**Background**
Clinics, field laboratories and teaching benches need to hold small sample tubes at a set temperature for a set time, warmer or colder than the room. They want a small dry bath that heats and cools, runs on 12 V and can be carried to the samples or used in a vehicle.

**Goals**
- Hold fifteen capped 1.5 ml tubes at any setting from 0 to 100 °C in a 20 °C room, for a set time.
- Heat the tube holder, without samples, from 25 to 100 °C within 25 minutes, and cool it from 20 to 0 °C within 30 minutes.
- Keep sample water from condensing under the caps.
- Let the tube holder lift out for washing. Spills and condensate under it must not reach the electrics.
- Have a lid that stays open by itself, and keys that work at 2 to 3 N.

**Constraints**
- Tubes: body 10.8 mm across, rim 13 mm, 40 mm long to the rim, lower end tapering at 12° a side to a tip of 2 mm radius. Screw-cap tubes with the same body, 47 mm long and 13 mm across, must also fit under the shut lid.
- Supply: 12 V DC, 5 A at most, through a 5.5 x 2.5 mm barrel plug. Data log: USB-C.
- Size with the lid shut, without plugs: at most 125 mm wide, 185 mm deep and 155 mm high.
- Mass with holder and empty tubes: at most 1.5 kg.
- With the lid shut and the holder at 100 °C, outer faces stay under 60 °C.
- Heating and cooling must stop safely if the control fails or the bath overheats.
- Outer faces are wiped with 70% ethanol.
- Volume: 3,000 a year. Factory cost, with tooling spread over three years: at most 100 euros.

## Design

**What the tubes and the supply ask for**

Fifteen tubes in an aluminium block come to about 0.23 kg of metal, and the plate under it adds 0.08 kg. From 25 to 100 °C that takes 0.31 kg x 0.9 kJ/kgK x 75 K = 21 kJ, or 14 W net over 25 minutes. From 20 to 0 °C it is 5.6 kJ, or 3 W net over 30 minutes, plus whatever leaks in.

A resistance heater can't go below room temperature, so a Peltier module does both jobs by reversing its current. It gets 4 A of the 5 A. The lid heater takes 0.5 A and the fan 0.15 A, which leaves 0.35 A for control and display. Two modules in parallel would need 8 A. In series they would run within the limit, but they double the module cost and the clamped area, so the cost aim settles on one 40 x 40 mm module.

**Block on top, air underneath**

The heat path is a vertical stack: block, spreader, module, heat sink, fan. A module against the block's side would find 33 mm of height for its 40 mm, and a loose block presses only on what lies under it.

The main board is 47 mm deep. Flat beside the 80 mm sink it would need 80 + 47 + 5 mm of walls = 132 mm, over the 125 mm limit, and it would block an air outlet. It goes in front, under a panel sloped at 52°. A panel standing behind the lid would reach 104 + 55 = 159 mm, over the 155 mm limit, and stop the lid from opening.

**Wells that touch the tubes**

The block is 73 x 49 x 33 mm in 6061, with five columns at 14.5 mm and three rows at 17 mm. The 13 mm caps stand 1.5 mm apart in a row. Each well is 11.2 mm across and 31 mm deep, with the tube's own 12° cone. The tube bears on that cone, and its tip stays 0.4 mm off the bottom. Two M4 holes, one each side of the centre, take thumb screws for lifting.

A 3 mm thermistor probe stands in the spreader and reaches 13.5 mm into the block, so control follows the block itself. The block has two probe holes, so it fits either way round.

**Squeezing the module evenly**

Two M4 screws pull the spreader to the sink. Under each head are four nested disc springs of 193 N: 4 x 193 = 772 N a screw, and 1,544 N over 1,600 mm² is 0.97 MPa. The springs keep the load up as the stack warms and settles; the lowest pressure is estimated at 0.65 MPa, still to be tested. Insulating shoulder bushes keep the screws from bridging hot and cold sides.

The threads are blind, in two 5 mm stubs under the 6 mm spreader, so the screws don't pierce the wet pocket's floor. The module stands on a 3.5 mm pad of the sink. Without the pad the gap would be the module's 3.8 mm, too little for the stubs. The sink hangs on four posts of the collar, so its weight doesn't hang on the clamp screws.

**Moving 50 W of heat out of the case**

In cooling, the sink sheds the module's 48 W and a few watts from the block. A 60 mm fan blows up into twelve fins 28 mm tall. At half its free flow of 28 m³/h the air carries 4.7 W/K, so 52 W warms it by 11 K. The fins run from side to side, toward nine slots of 3 x 25.5 mm in each side wall. Feet 15 mm tall keep the inlet off the table.

One bimetal switch on the spreader opens at 120 °C and one on the sink at 80 °C. Both are in series with the module and need no firmware. The lid heater has its own thermal fuse.

**A wet pocket in a dry case**

The pocket wall ends 0.5 mm above a spreader at up to 105 °C, too hot for the PC-ABS that suits the case. The pocket is therefore a separate collar in PBT-GF30, with 0.5 mm round the block. A sponge gasket seals collar to spreader and a foam seal closes collar to housing; each is 3 mm thick, pressed to 2 mm. A moulded silicone sponge cup surrounds module, spreader and collar skirt, and keeps damp case air off cold metal. The main board's parts face down.

**Warm air over the caps**

A plate sprung onto the caps would have to follow tubes of 42 and 47 mm. A fixed 1 mm aluminium plate with a 6 W foil heater warms the shut room instead. It stands 6.9 mm over the snap caps and 2.1 mm over 47 mm tubes. Its screw heads clear the corner tubes by 0.45 mm.

The lid is polycarbonate, for the plate's 105 °C, with 12 mm of foam behind the plate. Behind 6 mm the roof would reach 57 °C, and 68 °C over its four screw bosses, 8 K too hot. Those 57 °C mean that the roof loses 9.7 W/m²K. Foam of 12 mm passes 0.045 / 0.012 = 3.75 W/m²K, so the roof reaches 20 + 85 x 3.75 / (3.75 + 9.7) = 44 °C. Short inserts leave 9 mm of each boss above them instead of 3 mm, with 61 K across it instead of 37 K. The boss then adds about 11 x (61 / 37) x (3 / 9) = 6 K instead of 11 K, which makes 50 °C.

The lid turns on two 3 mm pins, passes its balance point about 58° from shut, and rests on ribs at 105°. Its weight keeps it shut on a level bench. If the bath is tipped over, an unlatched lid swings free and the hot block can fall out. A steel bar in front of the lid therefore turns over a lip at its rim, 14 mm wide and 3 mm thick. Lid, block and tubes weigh 3.1 N. In a knock of twenty times that, the bar takes half, 31 N, and the lip bends at 31 x 3 / 21 = 4.4 MPa, which polycarbonate bears easily. The bar is balanced about its pivot, and an O-ring under it gives it drag, so that it stays where it's turned.

**Keys under one film**

A polyester overlay covers five 1.0 N tactile switches, frames the display's clear pane and leaves no gaps for ethanol round the keys. The film is 0.254 mm thick, the thinnest our forming process takes, with pillows raised 0.5 mm. This stiffens small keys: the film takes 1.4 N on a 13 mm pillow, but 1.4 x (13 / 9.5)² = 2.6 N on a 9.5 mm one. With 1.6 N switches that would make 3 N and 4.2 N. All five pillows are therefore 13 mm, in one row at 14.5 mm, over the lighter switches.

**Processes for 3,000 a year**

- Housing, collar and lid are injection moulded, with draft and cored bosses. The housing's side slots and rear holes need slides. In 1 mm steel its 540 cm² shell would weigh 0.42 kg against 0.15 kg in 2.5 mm plastic, and take the loaded bath from just under 1.3 kg to over 1.5 kg.
- Block and spreader are milled from flat bar. The sink is an extrusion, sawn, with its pad and holes milled.
- The base plate is laser-cut from 1 mm galvanised steel with two bent tabs, and the lid plate and the latch's 2 mm stainless bar are laser-cut. This avoids further moulds and serves the cost aim.
- Gaskets, lid foam and pane are cut on steel-rule dies, so their webs are kept wide.

Module, fan, display, thermistors, cut-outs, foil heater, switches, sockets, feet, O-ring and fasteners are bought as standard types.

**Order of assembly**

1. Build the heat pump upside down: spreader, sensor, cut-out, sponge cup, greased module, sink, clamp screws. Then add the collar with its seals.
2. Bond heater and foam to the lid plate and screw it into the lid.
3. Fit inserts, key board, display, pane and overlay to the housing, then pin on the lid and screw on the latch.
4. Screw in the heat pump from below, then the rear sockets and switch, then the main board.
5. Close with the base, which carries fan and feet. Drop in the block.

**Check against the brief**

- Fifteen tubes: met. 47 mm tubes under the lid: to be tested. Nominal sizes leave 0.45 mm at the screw heads, and a tube 0.1 mm thicker at its cone stands 0.05 / tan 12° = 0.24 mm higher. The tolerances from block to lid must be summed; the height limit leaves 8.5 mm to raise the plate.
- Holding 0 to 100 °C for a set time, heating and cooling times, dry caps: to be tested. First, the module's pumping at 0 °C must be worked out with the sink's rise over its air.
- Block lifts out: met, with its tubes in place: the thumb screws' heads stand 18 mm over it, 47 mm tubes 16.4 mm. Spill sealing: to be tested. The pocket has no drain, so the user lifts the block and wipes it.
- Lid stays open: met, 47° past its balance point. The latch holds it shut against block and tubes, but only once the user has turned it. Unlatched, the hazard stays open: the latch must catch by itself. Its drag, and a tip-over, are to be tested.
- Key force: to be tested. It is estimated at 1.0 N for the switch and 1.4 N for the film, 2.4 N in all.
- Supply: 4.65 A for the three main loads; the total is to be tested. Barrel plug and USB-C socket: met. The data log and the timer need firmware, which isn't in the model yet.
- Size: met, 110 x 165 x 146.5 mm, over the rocker switch and feet.
- Mass: met, under 1.3 kg, as 1.0 kg for the unit and just under 0.3 kg for block, lifting screws and tubes.
- Outer faces: to be tested. The lid's roof is estimated at 44 °C, and 50 °C over its four screw bosses. The roof over the heater's terminals, where the foam is cut away, and the housing's step under the lid's rim also need measuring. Below the plate, the lid's side walls have no foam: taking up heat from 100 °C inside as readily as they lose it, they'd reach (100 + 20) / 2 = 60 °C, so they need a lining.
- Safe shut-off: not shown. A control stuck in cooling, with the fan running, need open neither bimetal switch, so a low-temperature cut-out must be added. Shut-off when hot and ethanol wiping: to be tested.
- Cost: not costed. Parts, work and moulds, spread over 9,000 baths, must be priced before release. One module, the laser-cut plates and standard bought parts serve it; the latch adds to it.

design.py (build123d, millimetres) builds the pieces and their assembly, and ends with product, the parts list, where each made piece names the folder of its shop programs. Its other words: bodies: what moves as one, the first standing still; joins: how the copies of a body hold; joints: a tree, each at 0 in the pose drawn; loose: taken away before the rest moves; stops: copies that meet at the end of a range; order: each copy with the way it comes from, and how far; show: about six seconds of the product at work; beside: lies by the product; tube: a soft hose that may be pinched shut; yearly: how many are made in a year; spec: the ratings, loads, sizes and flows of such a product; harnesses: wires and cables with their ends, holds and runs, cut to length. Part 1 of 2:

FILE: design.py
"""Mini heating and cooling dry bath, 12 V 60 W, for fifteen 1.5 ml tubes. The block's centre is x = y = 0."""
import math
from functools import cache

from build123d import *


# Housing
HALF_W, FRONT, BACK, RIM_Z, TOP_Z = 55, -100, 60.5, 14, 104
NOSE, TAIL, WAIST = 47, 52.5, (-40, 25)  # half widths at the ends; the sides are straight along the waist
WALL, DRAFT, CORNER_R, EDGE_R = 2.5, 1.2, 6, 2.5
CORE_DRAFT = 0.5  # bosses, ribs and pockets
CREASE_Z, SLOPE = 53, 52
STEP_W, STEP_D, STEP_Z = 85, 62, 108.5  # the lower step, on which the lid shuts
VENTS, VENT_PITCH, VENT_W, VENT_H, VENT_Y, VENT_Z = 9, 5.8, 3, 25.5, 6.5, 53
BOSS_D, PILOT, SMALL_BOSS_D, SMALL_PILOT, PILOT_DEPTH, RIB = 6, 2.3, 4.4, 1.6, 5, 1.2
INSERT_BOSS_D, INSERT_D = 7, 4  # M3 heat-set inserts
PORT_Z, JACK_X, ROCKER_X, USB_X = 30, 0, -35, 35  # on the rear wall, seen from behind
JACK_HOLE, ROCKER_HOLE, USB_HOLE = (12.2, 11.2), (19.2, 13), (13.8, 5.6)
ROCKER_RIM, ROCKER_WALL = (21, 15), 2  # the switch's wedges take a wall of 2.5 at most

# Front panel, in its own plane
FILM_W, FILM_H, FILM_R, FILM_T = 80, 55, 4, 0.254  # 10 mil film, the thinnest that can be formed
WINDOW_W, WINDOW_H, WINDOW_Y = 65, 10, 10.5
KEY_PITCH, KEY_Y, KEY_D, KEY_RISE = 14.5, -14.5, 13, 0.5  # smaller pillows are too stiff
KEYS = [(k * KEY_PITCH, KEY_Y, KEY_D) for k in range(-2, 3)]
LCD_W, LCD_H, LCD_HOLES, BEZEL_W, BEZEL_H, BEZEL_T = 80, 36, (75, 31), 71.3, 24.3, 7.6  # 1601 character module
LCD_PIN_X, LCD_PIN_Y, LCD_PITCH = -32, 15.5, 2.54
PANE_W, PANE_H, PANE_T, LEDGE = 71, 19, 1, 2.5  # the pane is bonded to a ledge of the housing
PCB_T, TACT_H, TACT_TRAVEL = 1.6, 7, 0.25
LCD_Y, BEZEL_GAP, KEY_GAP = WINDOW_Y - 0.5, 0.3, 0.05
LCD_Z = -WALL - BEZEL_GAP - BEZEL_T  # front of the module's board
KEY_BOARD_Z = KEY_RISE - FILM_T - KEY_GAP - TACT_H - PCB_T  # back of the key board
KEY_BOARD_W, KEY_BOARD_H = 69, 23
KEY_SCREWS = [(x, KEY_Y + y) for x in (-1.5 * KEY_PITCH, 1.5 * KEY_PITCH) for y in (3.5, -8)]  # between the keys

# Block and tubes
BLOCK_W, BLOCK_D, BLOCK_H, BLOCK_R, BLOCK_TOP = 73, 49, 33, 1, 113
COLUMNS, ROWS, PITCH_X, PITCH_Y = 5, 3, 14.5, 17
WELL_D, WELL_DEPTH, LEAD_IN = 11.2, 31, 0.5  # tube 1.5 hole
WELL_STEPS, POINT = [(5.9, 27.2), (5.2, 28.7), (4.5, WELL_DEPTH)], 140  # drills and their depths, which follow the tube's tip
LIFT_HOLES, LIFT_DEPTH = [(side * PITCH_X / 2, side * PITCH_Y / 2) for side in (-1, 1)], 8  # M4; the block hangs level on two lifters
LIFTER_L, KNOB_D, KNOB_T, KNOB_EDGE, NECK_D, NECK_H = 20, 16, 3.5, 0.42, 8, 6  # DIN 464 M4
TUBE_D, TUBE_L, TUBE_WALL, TIP_R, CONE, CAP_D = 10.8, 40, 0.9, 2, 12, 13  # tube 1.5; tube and well have the same cone
TUBE_SEAT = 0.4  # the tube bears on its cone, with its tip this far above the drill's point
APEX = TIP_R / math.sin(math.radians(CONE)) - TIP_R  # of the cone, under the tube's tip
APEX_DEPTH = WELL_DEPTH - TUBE_SEAT + APEX

# Heat pump
SPREADER_W, SPREADER_D, SPREADER_T, SPREADER_R = 82, 58, 6, 5
MODULE, MODULE_T, MODULE_LEADS, LEAD_Y = 40, 3.8, 34, -35  # the grease on both its faces is left out
PAD, PAD_H, SINK_L, SINK_W, SINK_T = MODULE, 3.5, 80, 82, 4
FINS, FIN_FIRST, FIN_PITCH, FIN_H, FIN_ROOT, FIN_TIP = 6, 6.5, 5, 28, 1.8, 1.2  # fins on each side of the screws' channel
CLAMP_X, BUSH_D, BUSH_T, WASHER_T = 25, 6, 1.5, 0.8
DISCS, DISC_D, DISC_BORE, DISC_T, DISC_CONE, DISC_TRAVEL = 4, 8, 4.2, 0.4, 0.2, 0.15  # DIN 2093 A 8, nested under each clamp screw
SPRING_T = DISCS * DISC_T + DISC_CONE - DISC_TRAVEL
STUB_D, STUB_H, TAP_DEPTH, DRILL_DEPTH = 8, 5, 7, 8.1  # blind M4 holes in two stubs leave the pocket's floor whole
CUTOUT_X, CUTOUT_W, CUTOUT_L, CUTOUT_T = 33.5, 8, 20, 3.8
SENSOR_D, SENSOR_L, SENSOR_HOLE = 3, 20, 3.1  # potted upright in the spreader, with its tip in the block
PROBE_HOLES, PROBE_D, PROBE_MOUTH, PROBE_DEPTH = [(side * 31, side * PITCH_Y / 2) for side in (-1, 1)], 3.3, 6, 15  # the block fits either way round
FOAM_T, FOAM_WALL, FOAM_H, FOAM_DRAFT = 8, 5, 26, 1
GASKET_T, SEAL_GAP = 3, 2  # both sponge seals are squeezed by a third
FLOOR_Z = BLOCK_TOP - BLOCK_H
SPREADER_Z = FLOOR_Z - SPREADER_T
SINK_Z = SPREADER_Z - MODULE_T - PAD_H  # top of the sink's base
CLAMP_Z = SINK_Z - SINK_T - BUSH_T - WASHER_T - SPRING_T
SINK_SCREWS = [(x, y) for x in (-CLAMP_X, CLAMP_X) for y in (-37.5, 37.5)]
SINK_CUTOUT_Y = 0.5 - SINK_W / 2

# Collar
COLLAR_W, COLLAR_D, COLLAR_R, COLLAR_TOP, POCKET_PLAY = 79, 54.5, 2, 112.5, 0.5
POCKET_W, POCKET_D = BLOCK_W + 2 * POCKET_PLAY, BLOCK_D + 2 * POCKET_PLAY
SPIGOT, SPIGOT_H = 0.9, 1.5  # it carries the floor gasket, and keeps it out of the pocket
FLANGE_W, FLANGE_D, FLANGE_Z, FLANGE_T, POST_PILOT, POST_PILOT_L = 96, 82, 92, 2.5, 2.5, 10.5
EAR_X = 44
COLLAR_SCREWS = [(x, y) for x in (-EAR_X, EAR_X) for y in (-35, 35)]
SEAL_Z = FLANGE_Z + FLANGE_T

# Lid, drawn shut from its rim, and hinge
LID_H, LID_WALL, LID_R, LID_DRAFT, OPEN = 38, 2, 3, 1, 105
LUG_W, LUG_H, LUG_FOOT, LUG_HEAD, CHEEK, LUG_WALL, LUG_CUT = 66, 29.5, 9, 4, 2.5, 1.5, 10.5
HINGE_Y, HINGE_Z, PIN_D, PIN_HOLE, PIN_L, KNURL_L = 36, 112, 3, 3.3, 8, 5
POST_W, POST_R, POST_END, STOP_X, STOP_Y = LUG_W - 2 * CHEEK - 0.8, 4.5, 6.8, 20, HINGE_Y + 13.5
PLATE_W, PLATE_D, PLATE_T, PLATE_Z, PLATE_SCREWS = 78.5, 55.5, 1, 23, (68, 35)  # a fixed plate: it heats the shut room over the caps, and clears tubes 47 long
HEATER_W, HEATER_D, HEATER_T, LID_FOAM_T = 56, 40, 0.3, 12
WIRE_HOLE, WIRE_DEPTH, WIRE_Z, WIRE_SLANT = 3.5, 5.6, 25, 28  # drilled from inside, past the front rim
SADDLE_Y, SADDLE_W, SADDLE_T, SADDLE_BORE = 22.5, 7, 1.4, 1.7

# Latch, drawn turned aside: a bar on a pivot in front of the lid, and the lid's lip
LATCH_Y, LATCH_L, LATCH_W, LATCH_T, PIVOT_D, RING_T = -44, 24, 10, 2, 5.4, 1.2  # the O-ring under the bar is drawn pressed
LIP_W, LIP_D, LIP_T = 14, 5, 3
LATCH_Z = STEP_Z + LIP_T + 0.3
PIVOT_Z = LATCH_Z + LATCH_T + 0.1

# Feet
FEET = [(side * x, y) for side in (-1, 1) for x, y in ((34, -80), (40, 38))]
FOOT_D, FOOT_TIP, BASE_Z = 20, 17, 15

# Base, fan and main board
BASE_T, BASE_INSET, FOOT_SEAT, CLINCH_HOLE = 1, 1.6, 4.2, 5.4
GRILLE_RINGS, GRILLE_SLOT, GRILLE_PITCH, SPOKE_W = 3, 3.9, 5.1, 2  # slots under 4 keep fingers from the fan
TAB_X, TAB_W, TAB_L, TAB_HOLE, BEND_R, RELIEF = 17, 12, 12, 4.2, 1, 1.5  # two tabs, screwed to the rear wall
BASE_SCREWS = [(-40, -91.5), (40, -91.5)]
FAN, FAN_T, FAN_PITCH, FAN_BORE, FAN_HUB = 60, 15, 50, 57, 29
FAN_Z = BASE_Z + BASE_T + FAN_T
BOARD_Z, BOARD_FRONT, BOARD_BACK = 42.5, -90, -43  # its parts face down, away from spills
BOARD_BOSSES, BOARD_POSTS = [(-42.5, -82.5), (42.5, -82.5)], [(-EAR_X, -47), (EAR_X, -47)]  # on the housing, and on the collar
BOARD_NOTCH = (35.5, -86.5)  # round the bosses of the base
TIE_Z, TIE_Y, LID_TIE_Z = 24, 5, 72

UP = (Align.CENTER, Align.CENTER, Align.MIN)
DOWN = (Align.CENTER, Align.CENTER, Align.MAX)
FLIP = Rot(0, 180, 0)


def tan(degrees):
    return math.tan(math.radians(degrees))


def cone_depth(d):
    """How far down a well its cone is that wide."""
    return APEX_DEPTH - d / 2 / tan(CONE)


def lean(z):
    """How far the housing's walls have leaned in at a height."""
    return (z - RIM_Z) * tan(DRAFT)


SLOPE_L = (TOP_Z - CREASE_Z) / math.sin(math.radians(SLOPE))
PANEL = Pos(0, FRONT + lean(CREASE_Z), CREASE_Z) * Rot(SLOPE, 0, 0) * Pos(0, SLOPE_L / 2)
PANE = PANEL * Pos(0, LCD_Y, -FILM_T - PANE_T)
REAR = Pos(0, BACK - lean(PORT_Z), PORT_Z) * Rot(0, 0, 180) * Rot(90 - DRAFT, 0, 0)
ROCKER, JACK, USB = REAR * Pos(ROCKER_X, 0, ROCKER_WALL - WALL), REAR * Pos(JACK_X, 0), REAR * Pos(USB_X, 0)
LID = Pos(0, HINGE_Y, HINGE_Z) * Rot(-OPEN, 0, 0) * Pos(0, -HINGE_Y, STEP_Z - HINGE_Z)
LUG_BACK = Plane((0, STEP_D / 2 + LUG_FOOT, 0), (1, 0, 0), (0, LUG_H, LUG_FOOT - LUG_HEAD))
WIRE_WAY = Plane((0, STEP_D / 2 - LID_WALL, WIRE_Z)).rotated((WIRE_SLANT - 90, 0, 0)).offset(-2)
WELLS = [((i - (COLUMNS - 1) / 2) * PITCH_X, (j - (ROWS - 1) / 2) * PITCH_Y) for j in range(ROWS) for i in range(COLUMNS)]
LCD_SCREWS = [(x * (LCD_HOLES[0] / 2 + 0.1), LCD_Y + y * LCD_HOLES[1] / 2) for y in (1, -1) for x in (-1, 1)]
PANEL_BOSSES = ((LCD_SCREWS, LCD_Z), (KEY_SCREWS, KEY_BOARD_Z + PCB_T))
PANEL_PILOTS = [PANEL * Pos(x, y, z) * FLIP for places, z in PANEL_BOSSES for x, y in places]
BEND = Axis((0, BACK - WALL - lean(BASE_Z + BASE_T + BEND_R) - BASE_T - BEND_R, BASE_T + BEND_R), (1, 0, 0))
TABS = [Pos(BEND.position) * Rot(90 + DRAFT, 0, 0) * Pos(x, TAB_L / 2, -BASE_T - BEND_R) for x in (-TAB_X, TAB_X)]  # on the base plate
LID_SCREWS = [(x * PLATE_SCREWS[0] / 2, y * PLATE_SCREWS[1] / 2) for x in (-1, 1) for y in (-1, 1)]
FAN_SCREWS = [(x * FAN_PITCH / 2, y * FAN_PITCH / 2) for x in (-1, 1) for y in (-1, 1)]
FIN_YS = [side * (FIN_FIRST + k * FIN_PITCH) for side in (-1, 1) for k in range(FINS)]


# ---------------------------------------------------------------- housing
@cache
def plan(inset):
    """The housing's outline at its lower rim."""
    with BuildSketch() as outline:
        with BuildLine():
            Line((HALF_W, WAIST[0]), (HALF_W, WAIST[1]))
            TangentArc((HALF_W, WAIST[0]), (NOSE, FRONT), tangent=(0, -1))
            TangentArc((HALF_W, WAIST[1]), (TAIL, BACK), tangent=(0, 1))
            mirror(about=Plane.YZ)
            Line((-NOSE, FRONT), (NOSE, FRONT))
            Line((-TAIL, BACK), (TAIL, BACK))
        make_face()
        rows = outline.vertices().group_by(Axis.Y)
        fillet(rows[0] + rows[-1], CORNER_R)
        if inset:
            offset(amount=-inset)
    return outline.sketch


@cache
def hull(inset, edge_r=0):
    """The housing's solid form, less an inset all round."""
    outline = plan(inset)
    with BuildPart() as form:
        with BuildSketch(Plane.XY.offset(RIM_Z)):
            add(outline)
        extrude(amount=TOP_Z - RIM_Z - inset, taper=DRAFT)
        split(bisect_by=Plane(PANEL).offset(-inset), keep=Keep.BOTTOM)
        if edge_r:
            fillet(form.faces().filter_by(lambda face: face.normal_at().Z > 0.5).edges(), edge_r)
    return form.part


@cache
def boss_holes():
    """Cored up to the wall."""
    with BuildPart() as holes:
        for places, z, d, depth in ((BASE_SCREWS, BASE_Z + BASE_T, INSERT_D, 40), (BOARD_BOSSES, BOARD_Z, PILOT + 0.1, 25), (COLLAR_SCREWS, SEAL_Z, PILOT + 0.1, 7.8)):
            with Locations((0, 0, z)), Locations(*places):
                Cone(d / 2, d / 2 - depth * tan(CORE_DRAFT), depth, align=UP)
    return holes.part


@cache
def housing_room():
    """All that is hollow in the housing: the shell, the base's rebate, the collar's opening and the hinge post."""
    shell, rebate, holes = hull(WALL, 0.6), plan(BASE_INSET - 0.4), boss_holes()
    with BuildPart() as room:
        add([shell, holes])
        with BuildSketch(Plane.XY.offset(TOP_Z - WALL)):  # the rib that presses on the collar's seal
            RectangleRounded(STEP_W - 0.4, STEP_D - 0.8, COLLAR_R + 2.5)
        extrude(amount=SEAL_Z + SEAL_GAP - TOP_Z + WALL, taper=CORE_DRAFT, mode=Mode.SUBTRACT)
        with BuildSketch(Plane.XY.offset(SEAL_Z)):
            RectangleRounded(COLLAR_W + 0.9, COLLAR_D + 0.9, COLLAR_R + 0.45)
        extrude(amount=STEP_Z - SEAL_Z, taper=CORE_DRAFT)
        with BuildSketch(Plane.XY.offset(RIM_Z)):
            add(rebate)
        extrude(amount=BASE_Z + BASE_T - RIM_Z, taper=DRAFT)
        with BuildSketch(Plane.XY.offset(TOP_Z - WALL)):
            with Locations((0, HINGE_Y)):
                Rectangle(POST_W - 2 * POST_END, 2 * POST_R - 3.6)
        extrude(amount=HINGE_Z + 1.8 - TOP_Z + WALL, taper=LID_DRAFT)
        with BuildSketch(Plane.XY.offset(TOP_Z - WALL)):
            with Locations((0, STEP_D / 2)):
                Rectangle(POST_W - 2 * WALL, HINGE_Y + 2 - STEP_D / 2, align=(Align.CENTER, Align.MIN))
        extrude(amount=STEP_Z - TOP_Z, taper=LID_DRAFT)
    return room.part


@cache
def side_holes():
    """Vent slots and the pin's blind hole, on the right."""
    with BuildPart() as holes:
        with BuildSketch(Plane.YZ.offset(HALF_W + 3)):
            with Locations((VENT_Y, VENT_Z)), GridLocations(VENT_PITCH, 0, VENTS, 1):
                SlotOverall(VENT_H + 0.2, VENT_W + 0.2, rotation=90)
        extrude(amount=-WALL - 5, taper=1.5)
        with BuildSketch(Plane.YZ.offset(POST_W / 2 + 1)):
            with Locations((HINGE_Y, HINGE_Z)):
                Circle(PIN_D / 2 - 0.015)
        extrude(amount=LUG_W / 2 - PIN_L - POST_W / 2 - 1)
    return holes.part


@cache
def rear_holes():
    """Cut-outs for the power socket, the rocker switch, the USB socket and the base's screws."""
    with BuildPart() as holes:
        with BuildSketch(Plane.XZ.offset(-BACK - 3)):
            with Locations((-JACK_X, PORT_Z)):
                Circle(JACK_HOLE[0] / 2)
                Rectangle(*JACK_HOLE, mode=Mode.INTERSECT)
            with Locations((-ROCKER_X, PORT_Z)):
                Rectangle(*ROCKER_HOLE)
            with Locations((-USB_X, PORT_Z)):
                Rectangle(*USB_HOLE)
            with Locations(*[(tab.position.X, BASE_Z + tab.position.Z) for tab in TABS]):
                Circle(1.8)
        extrude(amount=WALL + 4.5)
        with BuildSketch(Plane(ROCKER)):
            RectangleRounded(ROCKER_RIM[0] + 1, ROCKER_RIM[1] + 1, 1.5)
        extrude(amount=4.5, taper=-3)
    return holes.part


@cache
def panel_holes():
    """The display's and the keys' openings under the overlay."""
    with BuildPart() as holes:
        with Locations(PANEL * Pos(0, LCD_Y, -WALL)):
            Box(PANE_W - 2 * LEDGE, PANE_H - 2 * LEDGE, WALL - FILM_T - PANE_T, align=UP)
        with BuildSketch(Plane(PANEL).offset(-WALL)):
            for x, y, d in KEYS:
                with Locations((x, y)):
                    RectangleRounded(d - 1.5, d - 1.5, 2)
        extrude(amount=WALL - FILM_T)
    return holes.part


def bosses():
    """Screw bosses. Those behind the panel are filled up to the wall above them, so that the core draws."""
    limit, panel, holes = hull(WALL / 2), Plane(PANEL), boss_holes()
    with BuildPart() as posts:
        for places, z in PANEL_BOSSES:
            fill = (-z - WALL / 2) * tan(SLOPE + 2)
            for x, y in places:
                for depth, length, d in ((z, 0.4, SMALL_BOSS_D), (-WALL / 2, fill, SMALL_BOSS_D + 0.1)):
                    with BuildSketch(panel.offset(depth)):
                        with Locations((x, y + length / 2)):
                            SlotCenterToCenter(length, d, rotation=90)
                loft(ruled=True)
            if places is LCD_SCREWS:  # flats on the lower two, beside the display's frame
                with BuildSketch(Plane(PANEL.position).offset(LCD_Y)):
                    Rectangle(BEZEL_W, BEZEL_H)
                extrude(amount=-LCD_H, taper=-CORE_DRAFT, mode=Mode.SUBTRACT)
        for places, z, d in ((BASE_SCREWS, BASE_Z + BASE_T, INSERT_BOSS_D), (BOARD_BOSSES, BOARD_Z, BOSS_D), (COLLAR_SCREWS, SEAL_Z, BOSS_D)):
            with BuildSketch(Plane.XY.offset(z)):
                with Locations(*[Pos(x, y) * Rot(0, 0, 180 * (x < 0)) for x, y in places]):
                    Circle(d / 2)
                    Rectangle(12, RIB, align=(Align.MIN, Align.CENTER))
            extrude(amount=TOP_Z - z, taper=-CORE_DRAFT)
        add(holes, mode=Mode.SUBTRACT)
        add(limit, mode=Mode.INTERSECT)
    return posts.part


def hinge_post():
    """The knuckle behind the step, with two ribs on which the open lid rests."""
    with BuildPart() as post:
        with BuildSketch(Plane.XY.offset(TOP_Z)):
            with Locations((-STOP_X, STOP_Y), (STOP_X, STOP_Y)):
                RectangleRounded(2.2, 12, 1)
        extrude(amount=8, taper=LID_DRAFT)
        split(bisect_by=Plane(LID * LUG_BACK.location), keep=Keep.TOP)
        with BuildSketch(Plane.YZ) as side:
            with BuildLine():
                arc = CenterArc((HINGE_Y, HINGE_Z), POST_R, 1, 178)
                Polyline(arc @ 1, (HINGE_Y - POST_R - 0.1, STEP_Z), (STEP_D / 2 - 1, STEP_Z), (STEP_D / 2 - 1, TOP_Z), (HINGE_Y + POST_R + 0.2, TOP_Z), arc @ 0)
            make_face()
        with BuildSketch(Plane.XY.offset(TOP_Z), mode=Mode.PRIVATE) as foot:
            with Locations((0, HINGE_Y)):
                Rectangle(POST_W + 0.1, 50)
        extrude(amount=POST_W, both=True)
        extrude(foot.sketch, amount=15, taper=CORE_DRAFT, mode=Mode.INTERSECT)
        with BuildSketch(Plane.XY.offset(STEP_Z - 1)):  # way in for the lid's wires
            with Locations((0, HINGE_Y + 2.6)):
                Rectangle(6, 10)
        extrude(amount=12, taper=-CORE_DRAFT, mode=Mode.SUBTRACT)
    return post.part


def make_housing(drilled=True):
    form, post, room, posts = hull(0, EDGE_R), hinge_post(), housing_room(), bosses()
    holes = [panel_holes(), side_holes(), side_holes().mirror(Plane.YZ), rear_holes()]
    with BuildPart() as housing:
        add(form)
        with BuildSketch(Plane.XY.offset(TOP_Z)):
            RectangleRounded(STEP_W + 0.2, STEP_D + 0.2, LID_R)
        extrude(amount=STEP_Z - TOP_Z, taper=DRAFT)
        fillet(housing.edges().group_by(Axis.Z)[-1], 0.6)
        add(post)
        with Locations((0, LATCH_Y, TOP_Z)):  # the latch's pivot
            Cone(PIVOT_D / 2 + 1.9, PIVOT_D / 2 + 1.8, LATCH_Z - RING_T - TOP_Z, align=UP)
            Cylinder(PIVOT_D / 2, PIVOT_Z - TOP_Z, align=UP)
        with Locations((0, LATCH_Y, PIVOT_Z)):  # its blind pilot leaves the wall whole
            Cone(PILOT / 2 - 0.03, PILOT / 2 + 0.05, 9.5, align=DOWN, mode=Mode.SUBTRACT)
        add(room, mode=Mode.SUBTRACT)
        add(posts)
        with BuildSketch(Plane(PANEL)):  # seat of the overlay
            RectangleRounded(FILM_W + 1.2, FILM_H + 1.2, FILM_R + 0.6)
        extrude(amount=-FILM_T, taper=SLOPE + 3, mode=Mode.SUBTRACT)
        with BuildSketch(Plane(PANE)):  # seat of the pane
            RectangleRounded(PANE_W + 0.2, PANE_H + 0.2, 1)
        extrude(amount=PANE_T, taper=-SLOPE - 3, mode=Mode.SUBTRACT)
        add(holes, mode=Mode.SUBTRACT)
        if drilled:  # blind pilots in the panel's bosses
            with Locations(*PANEL_PILOTS):
                Cylinder(SMALL_PILOT / 2, PILOT_DEPTH, align=DOWN, mode=Mode.SUBTRACT)
    return housing.part


def make_overlay():
    with BuildPart() as overlay:
        with BuildSketch():
            RectangleRounded(FILM_W, FILM_H, FILM_R)
            with Locations((0, WINDOW_Y)):
                RectangleRounded(WINDOW_W, WINDOW_H, 0.5, mode=Mode.SUBTRACT)  # the cutter rounds its corners
        extrude(amount=FILM_T)
        for x, y, d in KEYS:  # embossed pillows
            with Locations((x, y, FILM_T)):
                Cone(d / 2, d / 2 - KEY_RISE, KEY_RISE, align=UP)
            with Locations((x, y, 0)):
                Cone(d / 2, d / 2 - KEY_RISE, KEY_RISE, align=UP, mode=Mode.SUBTRACT)
    return overlay.part


def make_pane():
    with BuildPart() as pane:
        with BuildSketch():
            RectangleRounded(PANE_W, PANE_H, 1)
        extrude(amount=PANE_T)
    return pane.part


def base_floor():
    """The flat part of the base plate."""
    outline = plan(BASE_INSET)
    with BuildSketch() as inlet:
        for k in range(GRILLE_RINGS):
            Circle(FAN_BORE / 2 - k * GRILLE_PITCH)
            Circle(FAN_BORE / 2 - k * GRILLE_PITCH - GRILLE_SLOT, mode=Mode.SUBTRACT)
        with PolarLocations(FAN_BORE / 2, 4, 45):
            Rectangle(FAN_BORE, SPOKE_W, mode=Mode.SUBTRACT)
        fillet(inlet.vertices(), 0.8)
    with BuildSketch() as floor:
        add(outline)
        for places, d in ((BASE_SCREWS, 3.6), (FEET, CLINCH_HOLE), (FAN_SCREWS, 5.2)):
            with Locations(*places):
                Circle(d / 2, mode=Mode.SUBTRACT)
        add(inlet.sketch, mode=Mode.SUBTRACT)
        with Locations((-TAB_X, BEND.position.Y), (TAB_X, BEND.position.Y)):
            Rectangle(TAB_W + 2 * RELIEF, TAB_L, align=(Align.CENTER, Align.MIN), mode=Mode.SUBTRACT)
            with GridLocations(TAB_W + RELIEF, 0, 2, 1):
                SlotOverall(2 * RELIEF, RELIEF, rotation=90, mode=Mode.SUBTRACT)
    return floor.sketch


def base_tab():
    with BuildSketch() as tab:
        Rectangle(TAB_W, TAB_L)
        fillet(tab.vertices().group_by(Axis.Y)[-1], 2)
        Circle(TAB_HOLE / 2, mode=Mode.SUBTRACT)
    return tab.sketch


def make_base_plate():
    floor, tab = base_floor(), base_tab()
    with BuildPart() as base:
        with BuildSketch():
            add(floor)
        with BuildSketch(*TABS):
            add(tab)
        extrude(amount=BASE_T)
        with BuildSketch(Plane.XZ.offset(-BEND.position.Y)):
            with Locations((-TAB_X, BASE_T / 2), (TAB_X, BASE_T / 2)):
                Rectangle(TAB_W, BASE_T)
        revolve(axis=BEND, revolution_arc=90 + DRAFT)
    return base.part


def make_main_board():
    with BuildPart() as board:
        with BuildSketch() as outline:
            side = [(BOARD_NOTCH[0], BOARD_FRONT), BOARD_NOTCH, (BOARD_BOSSES[1][0] + 3.8, BOARD_NOTCH[1]), (EAR_X + 4, BOARD_BACK)]
            Polygon(*side, *[(-x, y) for x, y in side[::-1]], align=None)
            fillet(outline.vertices(), 1.5)
            with Locations(*BOARD_BOSSES, *BOARD_POSTS):
                Circle(1.7, mode=Mode.SUBTRACT)
        extrude(amount=PCB_T)
    return board.part


def make_key_board():
    with BuildPart() as board:
        with BuildSketch():
            with Locations((0, KEY_Y)):
                RectangleRounded(KEY_BOARD_W, KEY_BOARD_H, 1.5)
            with Locations(*KEY_SCREWS):
                Circle(1.2, mode=Mode.SUBTRACT)
        extrude(amount=PCB_T)
    return board.part


# ---------------------------------------------------------------- block and heat pump
def make_block():
    """Its top is z = 0."""
    with BuildPart() as well:
        with BuildSketch(Plane.XZ):
            neck = WELL_STEPS[0][0]
            Polygon((0, 0), (0, -cone_depth(neck)), (neck / 2, -cone_depth(neck)), (WELL_D / 2, -cone_depth(WELL_D)), (WELL_D / 2, -LEAD_IN), (WELL_D / 2 + LEAD_IN, 0), align=None)
            for d, depth in WELL_STEPS:
                Polygon((0, 0), (0, -depth), (d / 2, d / 2 / tan(POINT / 2) - depth), (d / 2, 0), align=None)
        revolve(axis=Axis.Z)
    with BuildPart() as block:
        with BuildSketch():
            RectangleRounded(BLOCK_W, BLOCK_D, BLOCK_R)
        extrude(amount=-BLOCK_H)
        chamfer(block.edges().group_by(Axis.Z)[0], LEAD_IN)
        with Locations(*WELLS):
            add(well.part, mode=Mode.SUBTRACT)
        with Locations(*LIFT_HOLES):
            Hole(2, LIFT_DEPTH)
            Hole(1.65, LIFT_DEPTH + 3)
        with Locations(*[Pos(x, y, -BLOCK_H) * FLIP for x, y in PROBE_HOLES]):
            CounterSinkHole(PROBE_D / 2, PROBE_MOUTH / 2, PROBE_DEPTH, 90)
    return block.part


def make_spreader():
    with BuildPart() as spreader:
        with BuildSketch():
            RectangleRounded(SPREADER_W, SPREADER_D, SPREADER_R)
        extrude(amount=SPREADER_T)
        with Locations(Pos(0, 0, -STUB_H) * FLIP), GridLocations(2 * CLAMP_X, 0, 2, 1):
            Cylinder(STUB_D / 2, STUB_H, align=DOWN)
            Hole(2, TAP_DEPTH)
            Hole(1.65, DRILL_DEPTH)
        with BuildSketch():  # seat of the cut-out
            with Locations((CUTOUT_X, -SPREADER_D / 2)):
                SlotCenterToCenter(2 * CUTOUT_L + 2, CUTOUT_W, rotation=90)
        extrude(amount=CUTOUT_T, mode=Mode.SUBTRACT)
        with Locations(PROBE_HOLES[0]):
            Hole(SENSOR_HOLE / 2)
    return spreader.part


def sink_section(skim=0):
    """The extruded section, about the top of its base; skim is stock on the module's seat."""
    fins = [p for y in sorted(FIN_YS) for p in ((y - FIN_ROOT / 2, -SINK_T), (y - FIN_TIP / 2, -SINK_T - FIN_H), (y + FIN_TIP / 2, -SINK_T - FIN_H), (y + FIN_ROOT / 2, -SINK_T))]
    top = [(SINK_W / 2, -SINK_T), (SINK_W / 2, 0), (PAD / 2, 0), (PAD / 2, PAD_H + skim)]
    with BuildSketch() as section:
        Polygon(*fins, *top, *[(-y, z) for y, z in top[::-1]], align=None)
        fillet(section.vertices().filter_by(lambda corner: corner.Y < PAD_H), 0.5)
    return section.sketch


def make_heat_sink():
    section = sink_section()
    with BuildPart() as sink:
        with BuildSketch(Plane.YZ):
            add(section)
        extrude(amount=SINK_L / 2, both=True)
        with Locations((-SINK_L / 2, 0), (SINK_L / 2, 0)):  # the rib is milled back to the module's size
            Box(SINK_L - PAD, SINK_W, PAD_H, align=UP, mode=Mode.SUBTRACT)
        with GridLocations(2 * CLAMP_X, 0, 2, 1):
            Hole(BUSH_D / 2 + 0.1, SINK_T)
        with Locations(*SINK_SCREWS):
            Hole(1.7, SINK_T)
    return sink.part


@cache
def collar_room():
    """The block's pocket, and the coring of the posts."""
    lip = FLOOR_Z + SEAL_GAP - SPIGOT_H
    with BuildPart() as room:
        with BuildSketch(Plane.XY.offset(lip)):
            RectangleRounded(POCKET_W, POCKET_D, BLOCK_R)
        extrude(amount=COLLAR_TOP - lip, taper=-CORE_DRAFT)
        for places, z, d in ((SINK_SCREWS, SINK_Z, 2.8), (BOARD_POSTS, BOARD_Z, 3.6)):
            depth = SEAL_Z - z - POST_PILOT_L - 2
            with Locations((0, 0, SEAL_Z)), Locations(*places):
                Cone(d / 2, d / 2 + depth * tan(CORE_DRAFT), depth, align=DOWN)
    return room.part


def make_collar():
    room, foot = collar_room(), FLOOR_Z + SEAL_GAP
    with BuildPart() as collar:
        with BuildSketch(Plane.XY.offset(SEAL_Z)):
            RectangleRounded(COLLAR_W + 0.3, COLLAR_D + 0.3, COLLAR_R + 0.15)
        extrude(amount=COLLAR_TOP - SEAL_Z, taper=CORE_DRAFT)
        fillet(collar.edges().group_by(Axis.Z)[-1], 0.6)
        with BuildSketch(Plane.XY.offset(FLANGE_Z)):
            RectangleRounded(FLANGE_W, FLANGE_D, 5)
            with Locations(*[(x, y + 6) for x, y in BOARD_POSTS]):
                SlotCenterToCenter(12, FLANGE_W - 2 * EAR_X, rotation=90)
            with Locations((0, FLANGE_D / 2)):  # way for the lid's wires
                RectangleRounded(24, 14, 3, mode=Mode.SUBTRACT)
            with Locations(*COLLAR_SCREWS):
                Circle(1.7, mode=Mode.SUBTRACT)
        extrude(amount=FLANGE_T)
        with BuildSketch(Plane.XY.offset(foot)):  # the skirt covers the whole gasket
            RectangleRounded(SPREADER_W, SPREADER_D, SPREADER_R)
        extrude(amount=FLANGE_Z - foot, taper=-CORE_DRAFT)
        with BuildSketch(Plane.XY.offset(foot)):
            RectangleRounded(POCKET_W + 2 * SPIGOT, POCKET_D + 2 * SPIGOT, BLOCK_R + SPIGOT)
        extrude(amount=-SPIGOT_H, taper=CORE_DRAFT)
        for places, z in ((SINK_SCREWS, SINK_Z), (BOARD_POSTS, BOARD_Z)):  # cored posts carry the sink and the main board's rear edge
            with Locations((0, 0, z)), Locations(*places):
                Cone(BOSS_D / 2, BOSS_D / 2 + (FLANGE_Z - z) * tan(CORE_DRAFT), FLANGE_Z - z, align=UP)
                Cone(POST_PILOT / 2 + 0.05, POST_PILOT / 2 - 0.05, POST_PILOT_L, align=UP, mode=Mode.SUBTRACT)
        with BuildSketch(Plane.XY.offset(FLANGE_Z)):  # ribs on the sink's posts
            with Locations(*SINK_SCREWS):
                Rectangle(18, 1.6)
        extrude(amount=-7, taper=CORE_DRAFT)
        add(room, mode=Mode.SUBTRACT)
    return collar.part


def make_gasket(width, depth, radius, web):
    """A flat frame round that opening, at its free thickness."""
    with BuildPart() as gasket:
        with BuildSketch():
            RectangleRounded(width + 2 * web, depth + 2 * web, radius + web)
            RectangleRounded(width, depth, radius, mode=Mode.SUBTRACT)
        extrude(amount=GASKET_T)
    return gasket.part


def make_floor_gasket():
    return make_gasket(POCKET_W + 2 * SPIGOT, POCKET_D + 2 * SPIGOT, BLOCK_R + SPIGOT, (SPREADER_W - POCKET_W) / 2 - SPIGOT)


def make_collar_seal():
    return make_gasket(COLLAR_W + 0.3, COLLAR_D + 0.3, COLLAR_R, 3.5)


@cache
def insulator_room():
    with BuildPart() as room:
        with BuildSketch(Plane.XY.offset(FOAM_T)):
            RectangleRounded(SPREADER_W, SPREADER_D, SPREADER_R)
        extrude(amount=FOAM_H - FOAM_T, taper=-FOAM_DRAFT)
    return room.part


def make_insulator():
    """A foam cup that keeps the case's air from the spreader and the collar's skirt. Its window lines the module up with the sink's pad."""
    room = insulator_room()
    ways = [(0, SINK_CUTOUT_Y + CUTOUT_L + 1, CUTOUT_W, CUTOUT_T - 0.5),  # x, rear end, width and height: it presses the cut-out onto the sink
            (CUTOUT_X, 1 - SPREADER_D / 2, 5, FOAM_T + 3), (PROBE_HOLES[0][0], PROBE_HOLES[0][1] + 2, SENSOR_D + 0.3, FOAM_T),
            *[(side * MODULE_LEADS / 2, 1 - MODULE / 2, 2.2, FOAM_T) for side in (-1, 1)]]
    with BuildPart() as foam:
        with BuildSketch(Plane.XY.offset(FOAM_H)):
            RectangleRounded(SPREADER_W + 2 * FOAM_WALL, SPREADER_D + 2 * FOAM_WALL, SPREADER_R + FOAM_WALL)
        extrude(amount=-FOAM_H, taper=FOAM_DRAFT)
        add(room, mode=Mode.SUBTRACT)
        with BuildSketch(Plane.XY.offset(FOAM_T)):
            Rectangle(MODULE, MODULE)
        extrude(amount=-FOAM_T, taper=-FOAM_DRAFT, mode=Mode.SUBTRACT)
        with BuildSketch():
            SlotCenterToCenter(2 * CLAMP_X, STUB_D + 1)
        extrude(amount=FOAM_T, taper=FOAM_DRAFT, mode=Mode.SUBTRACT)
        for x, y, width, height in ways:  # ways for the leads; the silicone that then closes their mouths is left out
            with BuildSketch(Plane((x, y, 0))):
                Rectangle(width, SPREADER_D / 2, align=(Align.CENTER, Align.MAX))
            extrude(amount=height, taper=FOAM_DRAFT, mode=Mode.SUBTRACT)
    return foam.part


# ---------------------------------------------------------------- lid
@cache
def lid_room():
    """The hollow of the lid, and that of its lug, which takes the hinge post and the wires."""
    back = [(STEP_D / 2 + LUG_FOOT - LUG_WALL - (LUG_FOOT - LUG_HEAD) * z / LUG_H, z) for z in (LUG_CUT, LUG_H - LUG_WALL)]
    with BuildPart() as room:
        with BuildSketch():
            with Locations((0, STEP_D / 2 + 10)):
                Rectangle(LUG_W - 2 * CHEEK, 20)
        extrude(amount=LUG_H - LUG_WALL, taper=CORE_DRAFT)
        with BuildSketch(Plane.YZ):
            Polygon((0, 0), (STEP_D, 0), (STEP_D, LUG_CUT), *back, (0, LUG_H - LUG_WALL), align=None)
        extrude(amount=LUG_W, both=True, mode=Mode.INTERSECT)
        with BuildSketch(Plane.XY.offset(LUG_CUT)):  # webs behind the places where the open lid rests
            with Locations((-STOP_X, HINGE_Y), (STOP_X, HINGE_Y)):
                Rectangle(RIB, 2 * LUG_FOOT)
        extrude(amount=LUG_H, taper=-CORE_DRAFT, mode=Mode.SUBTRACT)
        with BuildSketch():
            RectangleRounded(STEP_W - 2 * LID_WALL, STEP_D - 2 * LID_WALL, 1.2)
        extrude(amount=LID_H - LID_WALL, taper=LID_DRAFT)
    return room.part


def make_lid(drilled=True):
    room, boss_z = lid_room(), PLATE_Z + PLATE_T
    with BuildPart() as lug:
        with BuildSketch():
            with Locations((0, STEP_D / 2 + LUG_FOOT / 2)):
                Rectangle(LUG_W, LUG_FOOT + 4)
        extrude(amount=LUG_H, taper=CORE_DRAFT)
        split(bisect_by=LUG_BACK, keep=Keep.BOTTOM)
        fillet(lug.edges().filter_by(Axis.X).group_by(Axis.Z)[-1].sort_by(Axis.Y)[-1], 1.5)
    with BuildPart() as lid:
        with BuildSketch():
            RectangleRounded(STEP_W, STEP_D, LID_R)
        extrude(amount=LID_H, taper=LID_DRAFT)
        fillet(lid.edges().group_by(Axis.Z)[-1], 2)
        add(lug.part)
        with BuildSketch():  # the lip that the latch holds
            with Locations((0, -STEP_D / 2)):
                RectangleRounded(LIP_W, 2 * LIP_D, 2)
        extrude(amount=LIP_T, taper=LID_DRAFT)
        add(room, mode=Mode.SUBTRACT)
        with Locations((0, 0, boss_z)), Locations(*LID_SCREWS):  # for heat-set inserts
            Cone(INSERT_BOSS_D / 2, INSERT_BOSS_D / 2 + 0.15, LID_H - LID_WALL - boss_z, align=UP)
            Cylinder(INSERT_D / 2, LID_H - LID_WALL - boss_z, align=UP, mode=Mode.SUBTRACT)
        with BuildSketch(Plane((0, SADDLE_Y, boss_z))):  # a saddle clamps the heater's wires to the plate
            Rectangle(SADDLE_W, SADDLE_T)
        extrude(amount=LID_H - LID_WALL - boss_z, taper=-CORE_DRAFT)
        with Locations((0, SADDLE_Y, boss_z)):
            Box(SADDLE_BORE, 2 * SADDLE_T, SADDLE_BORE, align=UP, mode=Mode.SUBTRACT)
        with Locations(Pos(0, HINGE_Y, HINGE_Z - STEP_Z) * Rot(0, 90, 0)):
            Cylinder(PIN_HOLE / 2, STEP_W, mode=Mode.SUBTRACT)
        if drilled:  # the heater's wires pass into the lug
            with Locations(WIRE_WAY):
                Cylinder(WIRE_HOLE / 2, WIRE_DEPTH, align=UP, mode=Mode.SUBTRACT)
    return lid.part


def make_lid_plate():
    with BuildPart() as plate:
        with BuildSketch():
            RectangleRounded(PLATE_W, PLATE_D, 1.5)
            with Locations(*LID_SCREWS):
                Circle(1.7, mode=Mode.SUBTRACT)
        extrude(amount=PLATE_T)
    return plate.part


def make_lid_foam():
    """It lags the whole plate, and presses on the lid's walls, which closes the slot round the plate."""
    with BuildPart() as foam:
        with BuildSketch():
            RectangleRounded(STEP_W - 2 * LID_WALL, STEP_D - 2 * LID_WALL, 1.2)
            with Locations(*[(x + math.copysign(5, x), y) for x, y in LID_SCREWS]):
                SlotCenterToCenter(10, INSERT_BOSS_D, mode=Mode.SUBTRACT)
            with Locations((0, PLATE_D / 2)):  # room for the heater's terminals
                RectangleRounded(11, 33, 1, mode=Mode.SUBTRACT)
        extrude(amount=LID_FOAM_T)
    return foam.part


def make_latch():
    """A bar balanced about its pivot, so that tipping doesn't swing it."""
    with BuildPart() as latch:
        with BuildSketch():
            SlotOverall(LATCH_L, LATCH_W)
            Circle(PIVOT_D / 2 + 0.1, mode=Mode.SUBTRACT)
        extrude(amount=LATCH_T)
    return latch.part


# ---------------------------------------------------------------- bought parts
def make_tube():
    with BuildPart() as tube:
        with BuildSketch(Plane.XZ):
            with BuildLine():
                outer, inner = CenterArc((0, TIP_R), TIP_R, -90, 90 - CONE), CenterArc((0, TIP_R), TIP_R - TUBE_WALL, -90, 90 - CONE)
                r, shoulder = TUBE_D / 2, TUBE_D / 2 / tan(CONE) - APEX
                Polyline(outer @ 1, (r, shoulder), (r, TUBE_L), (r - TUBE_WALL, TUBE_L), (r - TUBE_WALL, shoulder), inner @ 1)
                Line(outer @ 0, inner @ 0)
            make_face()
        revolve(axis=Axis.Z)
    return tube.part


def make_tube_cap():
    with BuildPart() as cap:
        with Locations((0, 0, TUBE_L - 0.5)):
            Cylinder(CAP_D / 2, 2.2, align=UP)
            fillet(cap.edges().group_by(Axis.Z)[-1], 0.9)
            Cylinder(CAP_D / 2 - 0.3, 2, align=DOWN)
            Cylinder(4, 2.7, align=UP)
        fillet(cap.edges().group_by(Axis.Z)[-1], 0.45)
        Cylinder(TUBE_D / 2, TUBE_L, align=UP, mode=Mode.SUBTRACT)
    return cap.part


def make_peltier():
    with BuildPart() as module:
        Box(MODULE, MODULE, MODULE_T, align=UP)
        with Locations(*[Pos(x * MODULE_LEADS / 2, -MODULE / 2, MODULE_T / 2) * Rot(90, 0, 0) for x in (-1, 1)]):
            Cylinder(0.95, -LEAD_Y - MODULE / 2, align=UP)
    return module.part


def make_cut_out():
    with BuildPart() as switch:
        with BuildSketch(Plane.XZ):
            RectangleRounded(CUTOUT_W - 0.3, CUTOUT_T - 0.1, 1, align=(Align.CENTER, Align.MAX))
        extrude(amount=-CUTOUT_L)
    return switch.part


def make_sensor():
    with BuildPart() as sheath:
        Cylinder(SENSOR_D / 2, SENSOR_L, align=UP)
        fillet(sheath.edges().group_by(Axis.Z)[-1], 1.2)
    return sheath.part


def make_hinge_pin():
    """The lid turns on its plain end; the knurled end bites into the post."""
    with BuildPart() as pin:
        Cylinder(PIN_D / 2, PIN_L, align=UP)
        chamfer(pin.edges().filter_by(GeomType.CIRCLE), 0.3)
        with Locations((0, 0, PIN_L)), PolarLocations(PIN_D / 2, 12):  # the crests are really 3.15 across, and pass the lid's hole
            Box(0.25, 0.25, KNURL_L, rotation=(0, 0, 45), align=DOWN, mode=Mode.SUBTRACT)
    return pin.part


def make_heater():
    with BuildPart() as heater:
        Box(HEATER_W, HEATER_D, HEATER_T, align=UP)
        with Locations((0, HEATER_D / 2 - 5.5, HEATER_T)):  # potted terminals, thermistor and thermal fuse
            Box(10, 5, 2.6, align=UP)
    return heater.part


def make_ring(bore, *steps):
    """A washer, bush or insert: steps of (diameter, from z, to z)."""
    with BuildPart() as ring:
        for d, low, high in steps:
            with Locations((0, 0, low)):
                Cylinder(d / 2, high - low, align=UP)
        Hole(bore / 2)
    return ring.part


def make_disc_spring():
    """At its free height; the clamp screw's head presses it down."""
    with BuildPart() as disc:
        with BuildSketch(Plane.XZ):
            Polygon((DISC_D / 2, 0), (DISC_D / 2, DISC_T), (DISC_BORE / 2, DISC_CONE + DISC_T), (DISC_BORE / 2, DISC_CONE), align=None)
        revolve(axis=Axis.Z)
    return disc.part


def make_screw(d, length, head_d, head_h, edge_r, key=0, pointed=False):
    """With a hexagon socket of that key, or else a cross recess."""
    with BuildPart() as screw:
        Cylinder(head_d / 2, head_h, align=UP)
        fillet(screw.edges().group_by(Axis.Z)[-1], edge_r)
        tip = 0.8 * d if pointed else 0.12 * d
        Cylinder(d / 2, length - tip, align=DOWN)
        with Locations((0, 0, -length)):
            Cone(0.1 * d if pointed else d / 2 - tip, d / 2, tip, align=UP)
        with BuildSketch(Plane.XY.offset(head_h)):
            if key:
                RegularPolygon(key / 2, 6, major_radius=False)
            else:
                Rectangle(d, d / 4)
                Rectangle(d / 4, d)
        extrude(amount=-0.6 * head_h, mode=Mode.SUBTRACT)
    return screw.part


def make_tapping(d, length):
    return make_screw(d, length, 1.9 * d, 0.83 * d, 0.35 * d, pointed=True)


def make_lifter():
    """A knurled thumb screw; the seat of its collar is z = 0."""
    with BuildPart() as lifter:
        with Locations((0, 0, NECK_H)):
            Cylinder(KNOB_D / 2, KNOB_T, align=UP)
            chamfer(lifter.edges(), KNOB_EDGE)
            with PolarLocations(KNOB_D / 2, 46):
                Box(0.6, 0.6, KNOB_T, rotation=(0, 0, 45), align=UP, mode=Mode.SUBTRACT)
        Cylinder(NECK_D / 2, NECK_H, align=UP)
        Cylinder(2, LIFTER_L, align=DOWN)
        chamfer(lifter.edges().sort_by(Axis.Z)[0], KNOB_EDGE)
    return lifter.part


def make_foot():
    with BuildPart() as foot:
        Cone(FOOT_TIP / 2, FOOT_D / 2, BASE_Z, align=DOWN)
        fillet(foot.edges().group_by(Axis.Z)[0], 1.5)
        Hole(2.15)
        with Locations((0, 0, -FOOT_SEAT)):
            Cylinder(4.5, BASE_Z, align=DOWN, mode=Mode.SUBTRACT)
            Cylinder(5.3, 1, align=UP, mode=Mode.SUBTRACT)  # the washer, moulded in
    return foot.part


def make_fan_frame():
    """The outlet face is z = 0."""
    with BuildPart() as frame:
        with BuildSketch():
            RectangleRounded(FAN, FAN, 4.2)
            Circle(FAN_BORE / 2, mode=Mode.SUBTRACT)
            with Locations(*FAN_SCREWS):
                Circle(2.15, mode=Mode.SUBTRACT)
        extrude(amount=FAN_T)
        with BuildSketch():  # the motor's base and its struts
            Circle(FAN_HUB / 2)
            with PolarLocations(FAN_BORE / 4 + 0.5, 3, -90):
                Rectangle(FAN_BORE / 2, 3.8)
        extrude(amount=2.4)
    return frame.part


def make_fan_rotor():
    with BuildPart() as rotor:
        with Locations((0, 0, FAN_T / 2 + 1.1)):
            with PolarLocations(FAN_BORE / 2 - 9, 7):
                Box(16, 15, 1, rotation=(42, 0, 0))
            Cylinder(FAN_BORE / 2 - 0.8, FAN_T, mode=Mode.INTERSECT)
            Cylinder(FAN_HUB / 2, FAN_T - 3.4)
    return rotor.part


def make_lcd_board():
    with BuildPart() as board:
        Box(LCD_W, LCD_H, PCB_T, align=DOWN)
        with GridLocations(*LCD_HOLES, 2, 2):
            Hole(1.25)
        with Locations(*[(LCD_PIN_X + LCD_PITCH * k, LCD_PIN_Y) for k in range(16)]):
            Hole(0.5)
    return board.part


def make_lcd_bezel():
    with BuildPart() as bezel:
        Box(BEZEL_W, BEZEL_H, BEZEL_T, align=UP)
        Box(BEZEL_W - 1, BEZEL_H - 1, BEZEL_T - 0.5, align=UP, mode=Mode.SUBTRACT)
        Box(64.5, 14, BEZEL_T, align=UP, mode=Mode.SUBTRACT)
    return bezel.part


def make_lcd_screen():
    with BuildPart() as screen:
        Box(BEZEL_W - 1, BEZEL_H - 1, BEZEL_T - 0.5, align=UP)
        with Locations((0, 0, BEZEL_T - 0.5)), GridLocations(3.8, 0, 16, 1):  # fields of dots
            Box(3.1, 6.6, 0.25, align=UP)
    return screen.part


def make_tact_body():
    with BuildPart() as body:
        Box(6, 6, 3.5, align=UP)
        with GridLocations(7.5, 4.5, 2, 2):
            Box(1.5, 0.7, 0.3, align=UP)
        with Locations((0, 0, 3.5)):
            Hole(1.85, 1.3)
    return body.part


def make_tact_button():
    with BuildPart() as button:
        with Locations((0, 0, TACT_H)):
            Cylinder(1.75, TACT_H - 2.7, align=DOWN)
    return button.part


def make_jack():
    with BuildPart() as jack:
        Cylinder(6, 14, align=DOWN)
        Box(12, 11, 28, mode=Mode.INTERSECT)
        Cylinder(6.9, 2, align=UP)
        chamfer(jack.edges().group_by(Axis.Z)[-1], 0.5)
        with Locations((0, 0, 2)):
            Hole(3.15, 10)
    return jack.part


def make_jack_contacts():
    with BuildPart() as contacts:
        with Locations((0, 0, -8)):
            Cylinder(1.225, 9, align=UP)
        fillet(contacts.edges().group_by(Axis.Z)[-1], 0.7)
        for y in (0, -4, 4):  # solder tags: pin, sleeve, switch
            with Locations((0, y, -14)):
                Box(2.2, 0.4, 4.5, align=DOWN)
            with Locations((0, y, -16.9)):
                Cylinder(0.6, 2, rotation=(90, 0, 0), mode=Mode.SUBTRACT)
    return contacts.part


def make_jack_nut():
    with BuildPart() as nut:
        with BuildSketch(Plane.XY.offset(-2)):
            RegularPolygon(7, 6, major_radius=False, rotation=30)
            Circle(6.02, mode=Mode.SUBTRACT)
        extrude(amount=-4.3)
    return nut.part


def snap_in(rim, hole, depth, wall):
    """The case of a panel unit: rim, body and a springy wedge at each end."""
    with BuildPart() as case:
        with BuildSketch():
            RectangleRounded(*rim, 1)
        extrude(amount=2)
        Box(hole[0] - 0.4, hole[1] - 0.3, depth, align=DOWN)
        with BuildSketch(Plane.XZ):
            end = hole[0] / 2 - 0.2
            Polygon((end, -wall + 0.2), (end + 0.7, -wall - 0.45), (end, -8), align=None)
            mirror(about=Plane.YZ)
        extrude(amount=hole[1] / 4, both=True)
    return case.part


def make_rocker_case():
    body = snap_in(ROCKER_RIM, ROCKER_HOLE, 12.5, ROCKER_WALL)
    with BuildPart() as case:
        add(body)
        with Locations((0, 0, -4.6)):
            Box(16.9, 11.3, 10, align=UP, mode=Mode.SUBTRACT)
        with Locations(Pos(0, 0, 1) * Rot(90, 0, 0)):
            Cylinder(0.65, 12.2, mode=Mode.SUBTRACT)
        with Locations((0, 0, -12.5), (7, 0, -12.5)):
            Box(0.8, 4.8, 7.5, align=DOWN)
    return case.part


def make_rocker():
    pivot = Plane(Pos(0, 0, 1) * Rot(0, -10, 0) * Rot(90, 0, 0))
    with BuildPart() as rocker:
        with BuildSketch(pivot):
            Circle(8.3)
            Polygon((0, 1.3), (-8.3, 2.76), (-8.3, -2), (8.3, -2), (8.3, 2.76), align=None, mode=Mode.INTERSECT)
        extrude(amount=5.5, both=True)
        with Locations(pivot):
            Cylinder(0.6, 12.1)
    return rocker.part


def make_usb_socket():
    body = snap_in((16, 9), USB_HOLE, 14, WALL)
    with BuildPart() as socket:
        add(body)
        with BuildSketch(Plane.XY.offset(2)):  # USB-C mouth and tongue
            SlotOverall(8.4, 2.6)
            Rectangle(6.7, 0.7, mode=Mode.SUBTRACT)
        extrude(amount=-6.2, mode=Mode.SUBTRACT)
    return socket.part


def make_tie_mount():
    with BuildPart() as mount:
        Box(12.5, 12.5, 1, align=UP)
        Box(6, 4, 3.5, align=UP)
        with Locations((0, 0, 1)):
            Box(3.2, 4, 1.4, align=UP, mode=Mode.SUBTRACT)
    return mount.part

# ---------------------------------------------------------------- assembly
LCD = PANEL * Pos(0, LCD_Y, LCD_Z)
KEY_BOARD = PANEL * Pos(0, 0, KEY_BOARD_Z)
TACTS = [KEY_BOARD * Pos(x, y, PCB_T) for x, y, _ in KEYS]
SENSOR = Pos(*PROBE_HOLES[0], SPREADER_Z - 0.5)
CUTOUT, SINK_CUTOUT = Pos(CUTOUT_X, -SPREADER_D / 2, SPREADER_Z + CUTOUT_T), Pos(0, SINK_CUTOUT_Y, SINK_Z) * FLIP
HEATER = LID * Pos(0, 0, PLATE_Z + PLATE_T)
TUBES = [Pos(x, y, BLOCK_TOP - WELL_DEPTH + TUBE_SEAT) for x, y in WELLS]
TIES = [*(Pos(side * (HALF_W - WALL - lean(TIE_Z)), TIE_Y, TIE_Z) * Rot(0, 0, -90 * side) * Rot(90 + DRAFT, 0, 0) for side in (1, -1)),
        REAR * Pos(0, LID_TIE_Z - PORT_Z, -WALL) * FLIP * Rot(0, 0, 90)]
CLAMPS = [Pos(x, 0, CLAMP_Z) for x in (-CLAMP_X, CLAMP_X)]
LIFTER_TILT = math.degrees(math.atan((KNOB_D / 2 - 2) / (NECK_H + LIFTER_L)))
LIFTERS = [Pos(x, BACK + 12) * Rot(0, 90 - LIFTER_TILT, 0) * Pos(-KNOB_D / 2, 0, -NECK_H - KNOB_EDGE) for x in (-18, 18)]

if __name__ == "__main__":
    tube, cap, foot, mount = make_tube(), make_tube_cap(), make_foot(), make_tie_mount()
    tact, button, pin = make_tact_body(), make_tact_button(), make_hinge_pin()
    cut_out, lifter = make_cut_out(), make_lifter()
    bush = make_ring(4.2, (9, -BUSH_T, 0), (BUSH_D, 0, SINK_T - 0.2))
    washer, spring_washer, foot_washer = make_ring(4.3, (9, 0, WASHER_T)), make_disc_spring(), make_ring(4.3, (10.6, -FOOT_SEAT, 1 - FOOT_SEAT))
    insert, base_insert = make_ring(3, (INSERT_D, -3, 0)), make_ring(3, (INSERT_D, -5, 0))
    clinch, tab_nut = make_ring(4, (CLINCH_HOLE, -0.9, 0), (7.9, 0, 2)), make_ring(3, (TAB_HOLE, -0.9, 0), (6.3, 0, 1.5))
    clamp_screw, foot_screw = make_screw(4, 16, 7, 4, 0.4, key=3), make_screw(4, 8, 8, 3.1, 1.6)
    plate_screw, base_screw = (make_screw(3, length, 5.7, 1.65, 1.4, key=2) for length in (4, 6))
    screw, sink_screw, panel_screw, fan_screw = make_tapping(2.9, 9.5), make_tapping(2.9, 13), make_tapping(2, 6), make_tapping(4.8, 9.5)
    assembly = Compound(children=[
        Location() * make_housing(),  # Housing-1
        PANEL * Pos(0, 0, -FILM_T) * make_overlay(),  # Overlay-1
        PANE * make_pane(),  # Pane-1
        LCD * make_lcd_board(),  # Display board-1
        LCD * make_lcd_bezel(),  # Display bezel-1
        LCD * make_lcd_screen(),  # Display screen-1
        KEY_BOARD * make_key_board(),  # Key board-1
        *[place * tact for place in TACTS],  # Key switch
        *[place * button for place in TACTS],  # Key button
        *[place * Pos(0, 0, PCB_T) * panel_screw for place in PANEL_PILOTS],  # Panel screw
        Location() * make_collar(),  # Collar-1
        Pos(0, 0, SEAL_Z) * make_collar_seal(),  # Collar seal-1
        Pos(0, 0, FLOOR_Z) * make_floor_gasket(),  # Floor gasket-1
        Pos(0, 0, SPREADER_Z) * make_spreader(),  # Spreader-1
        SENSOR * make_sensor(),  # Block sensor-1
        CUTOUT * cut_out,  # Thermal cut-out-1
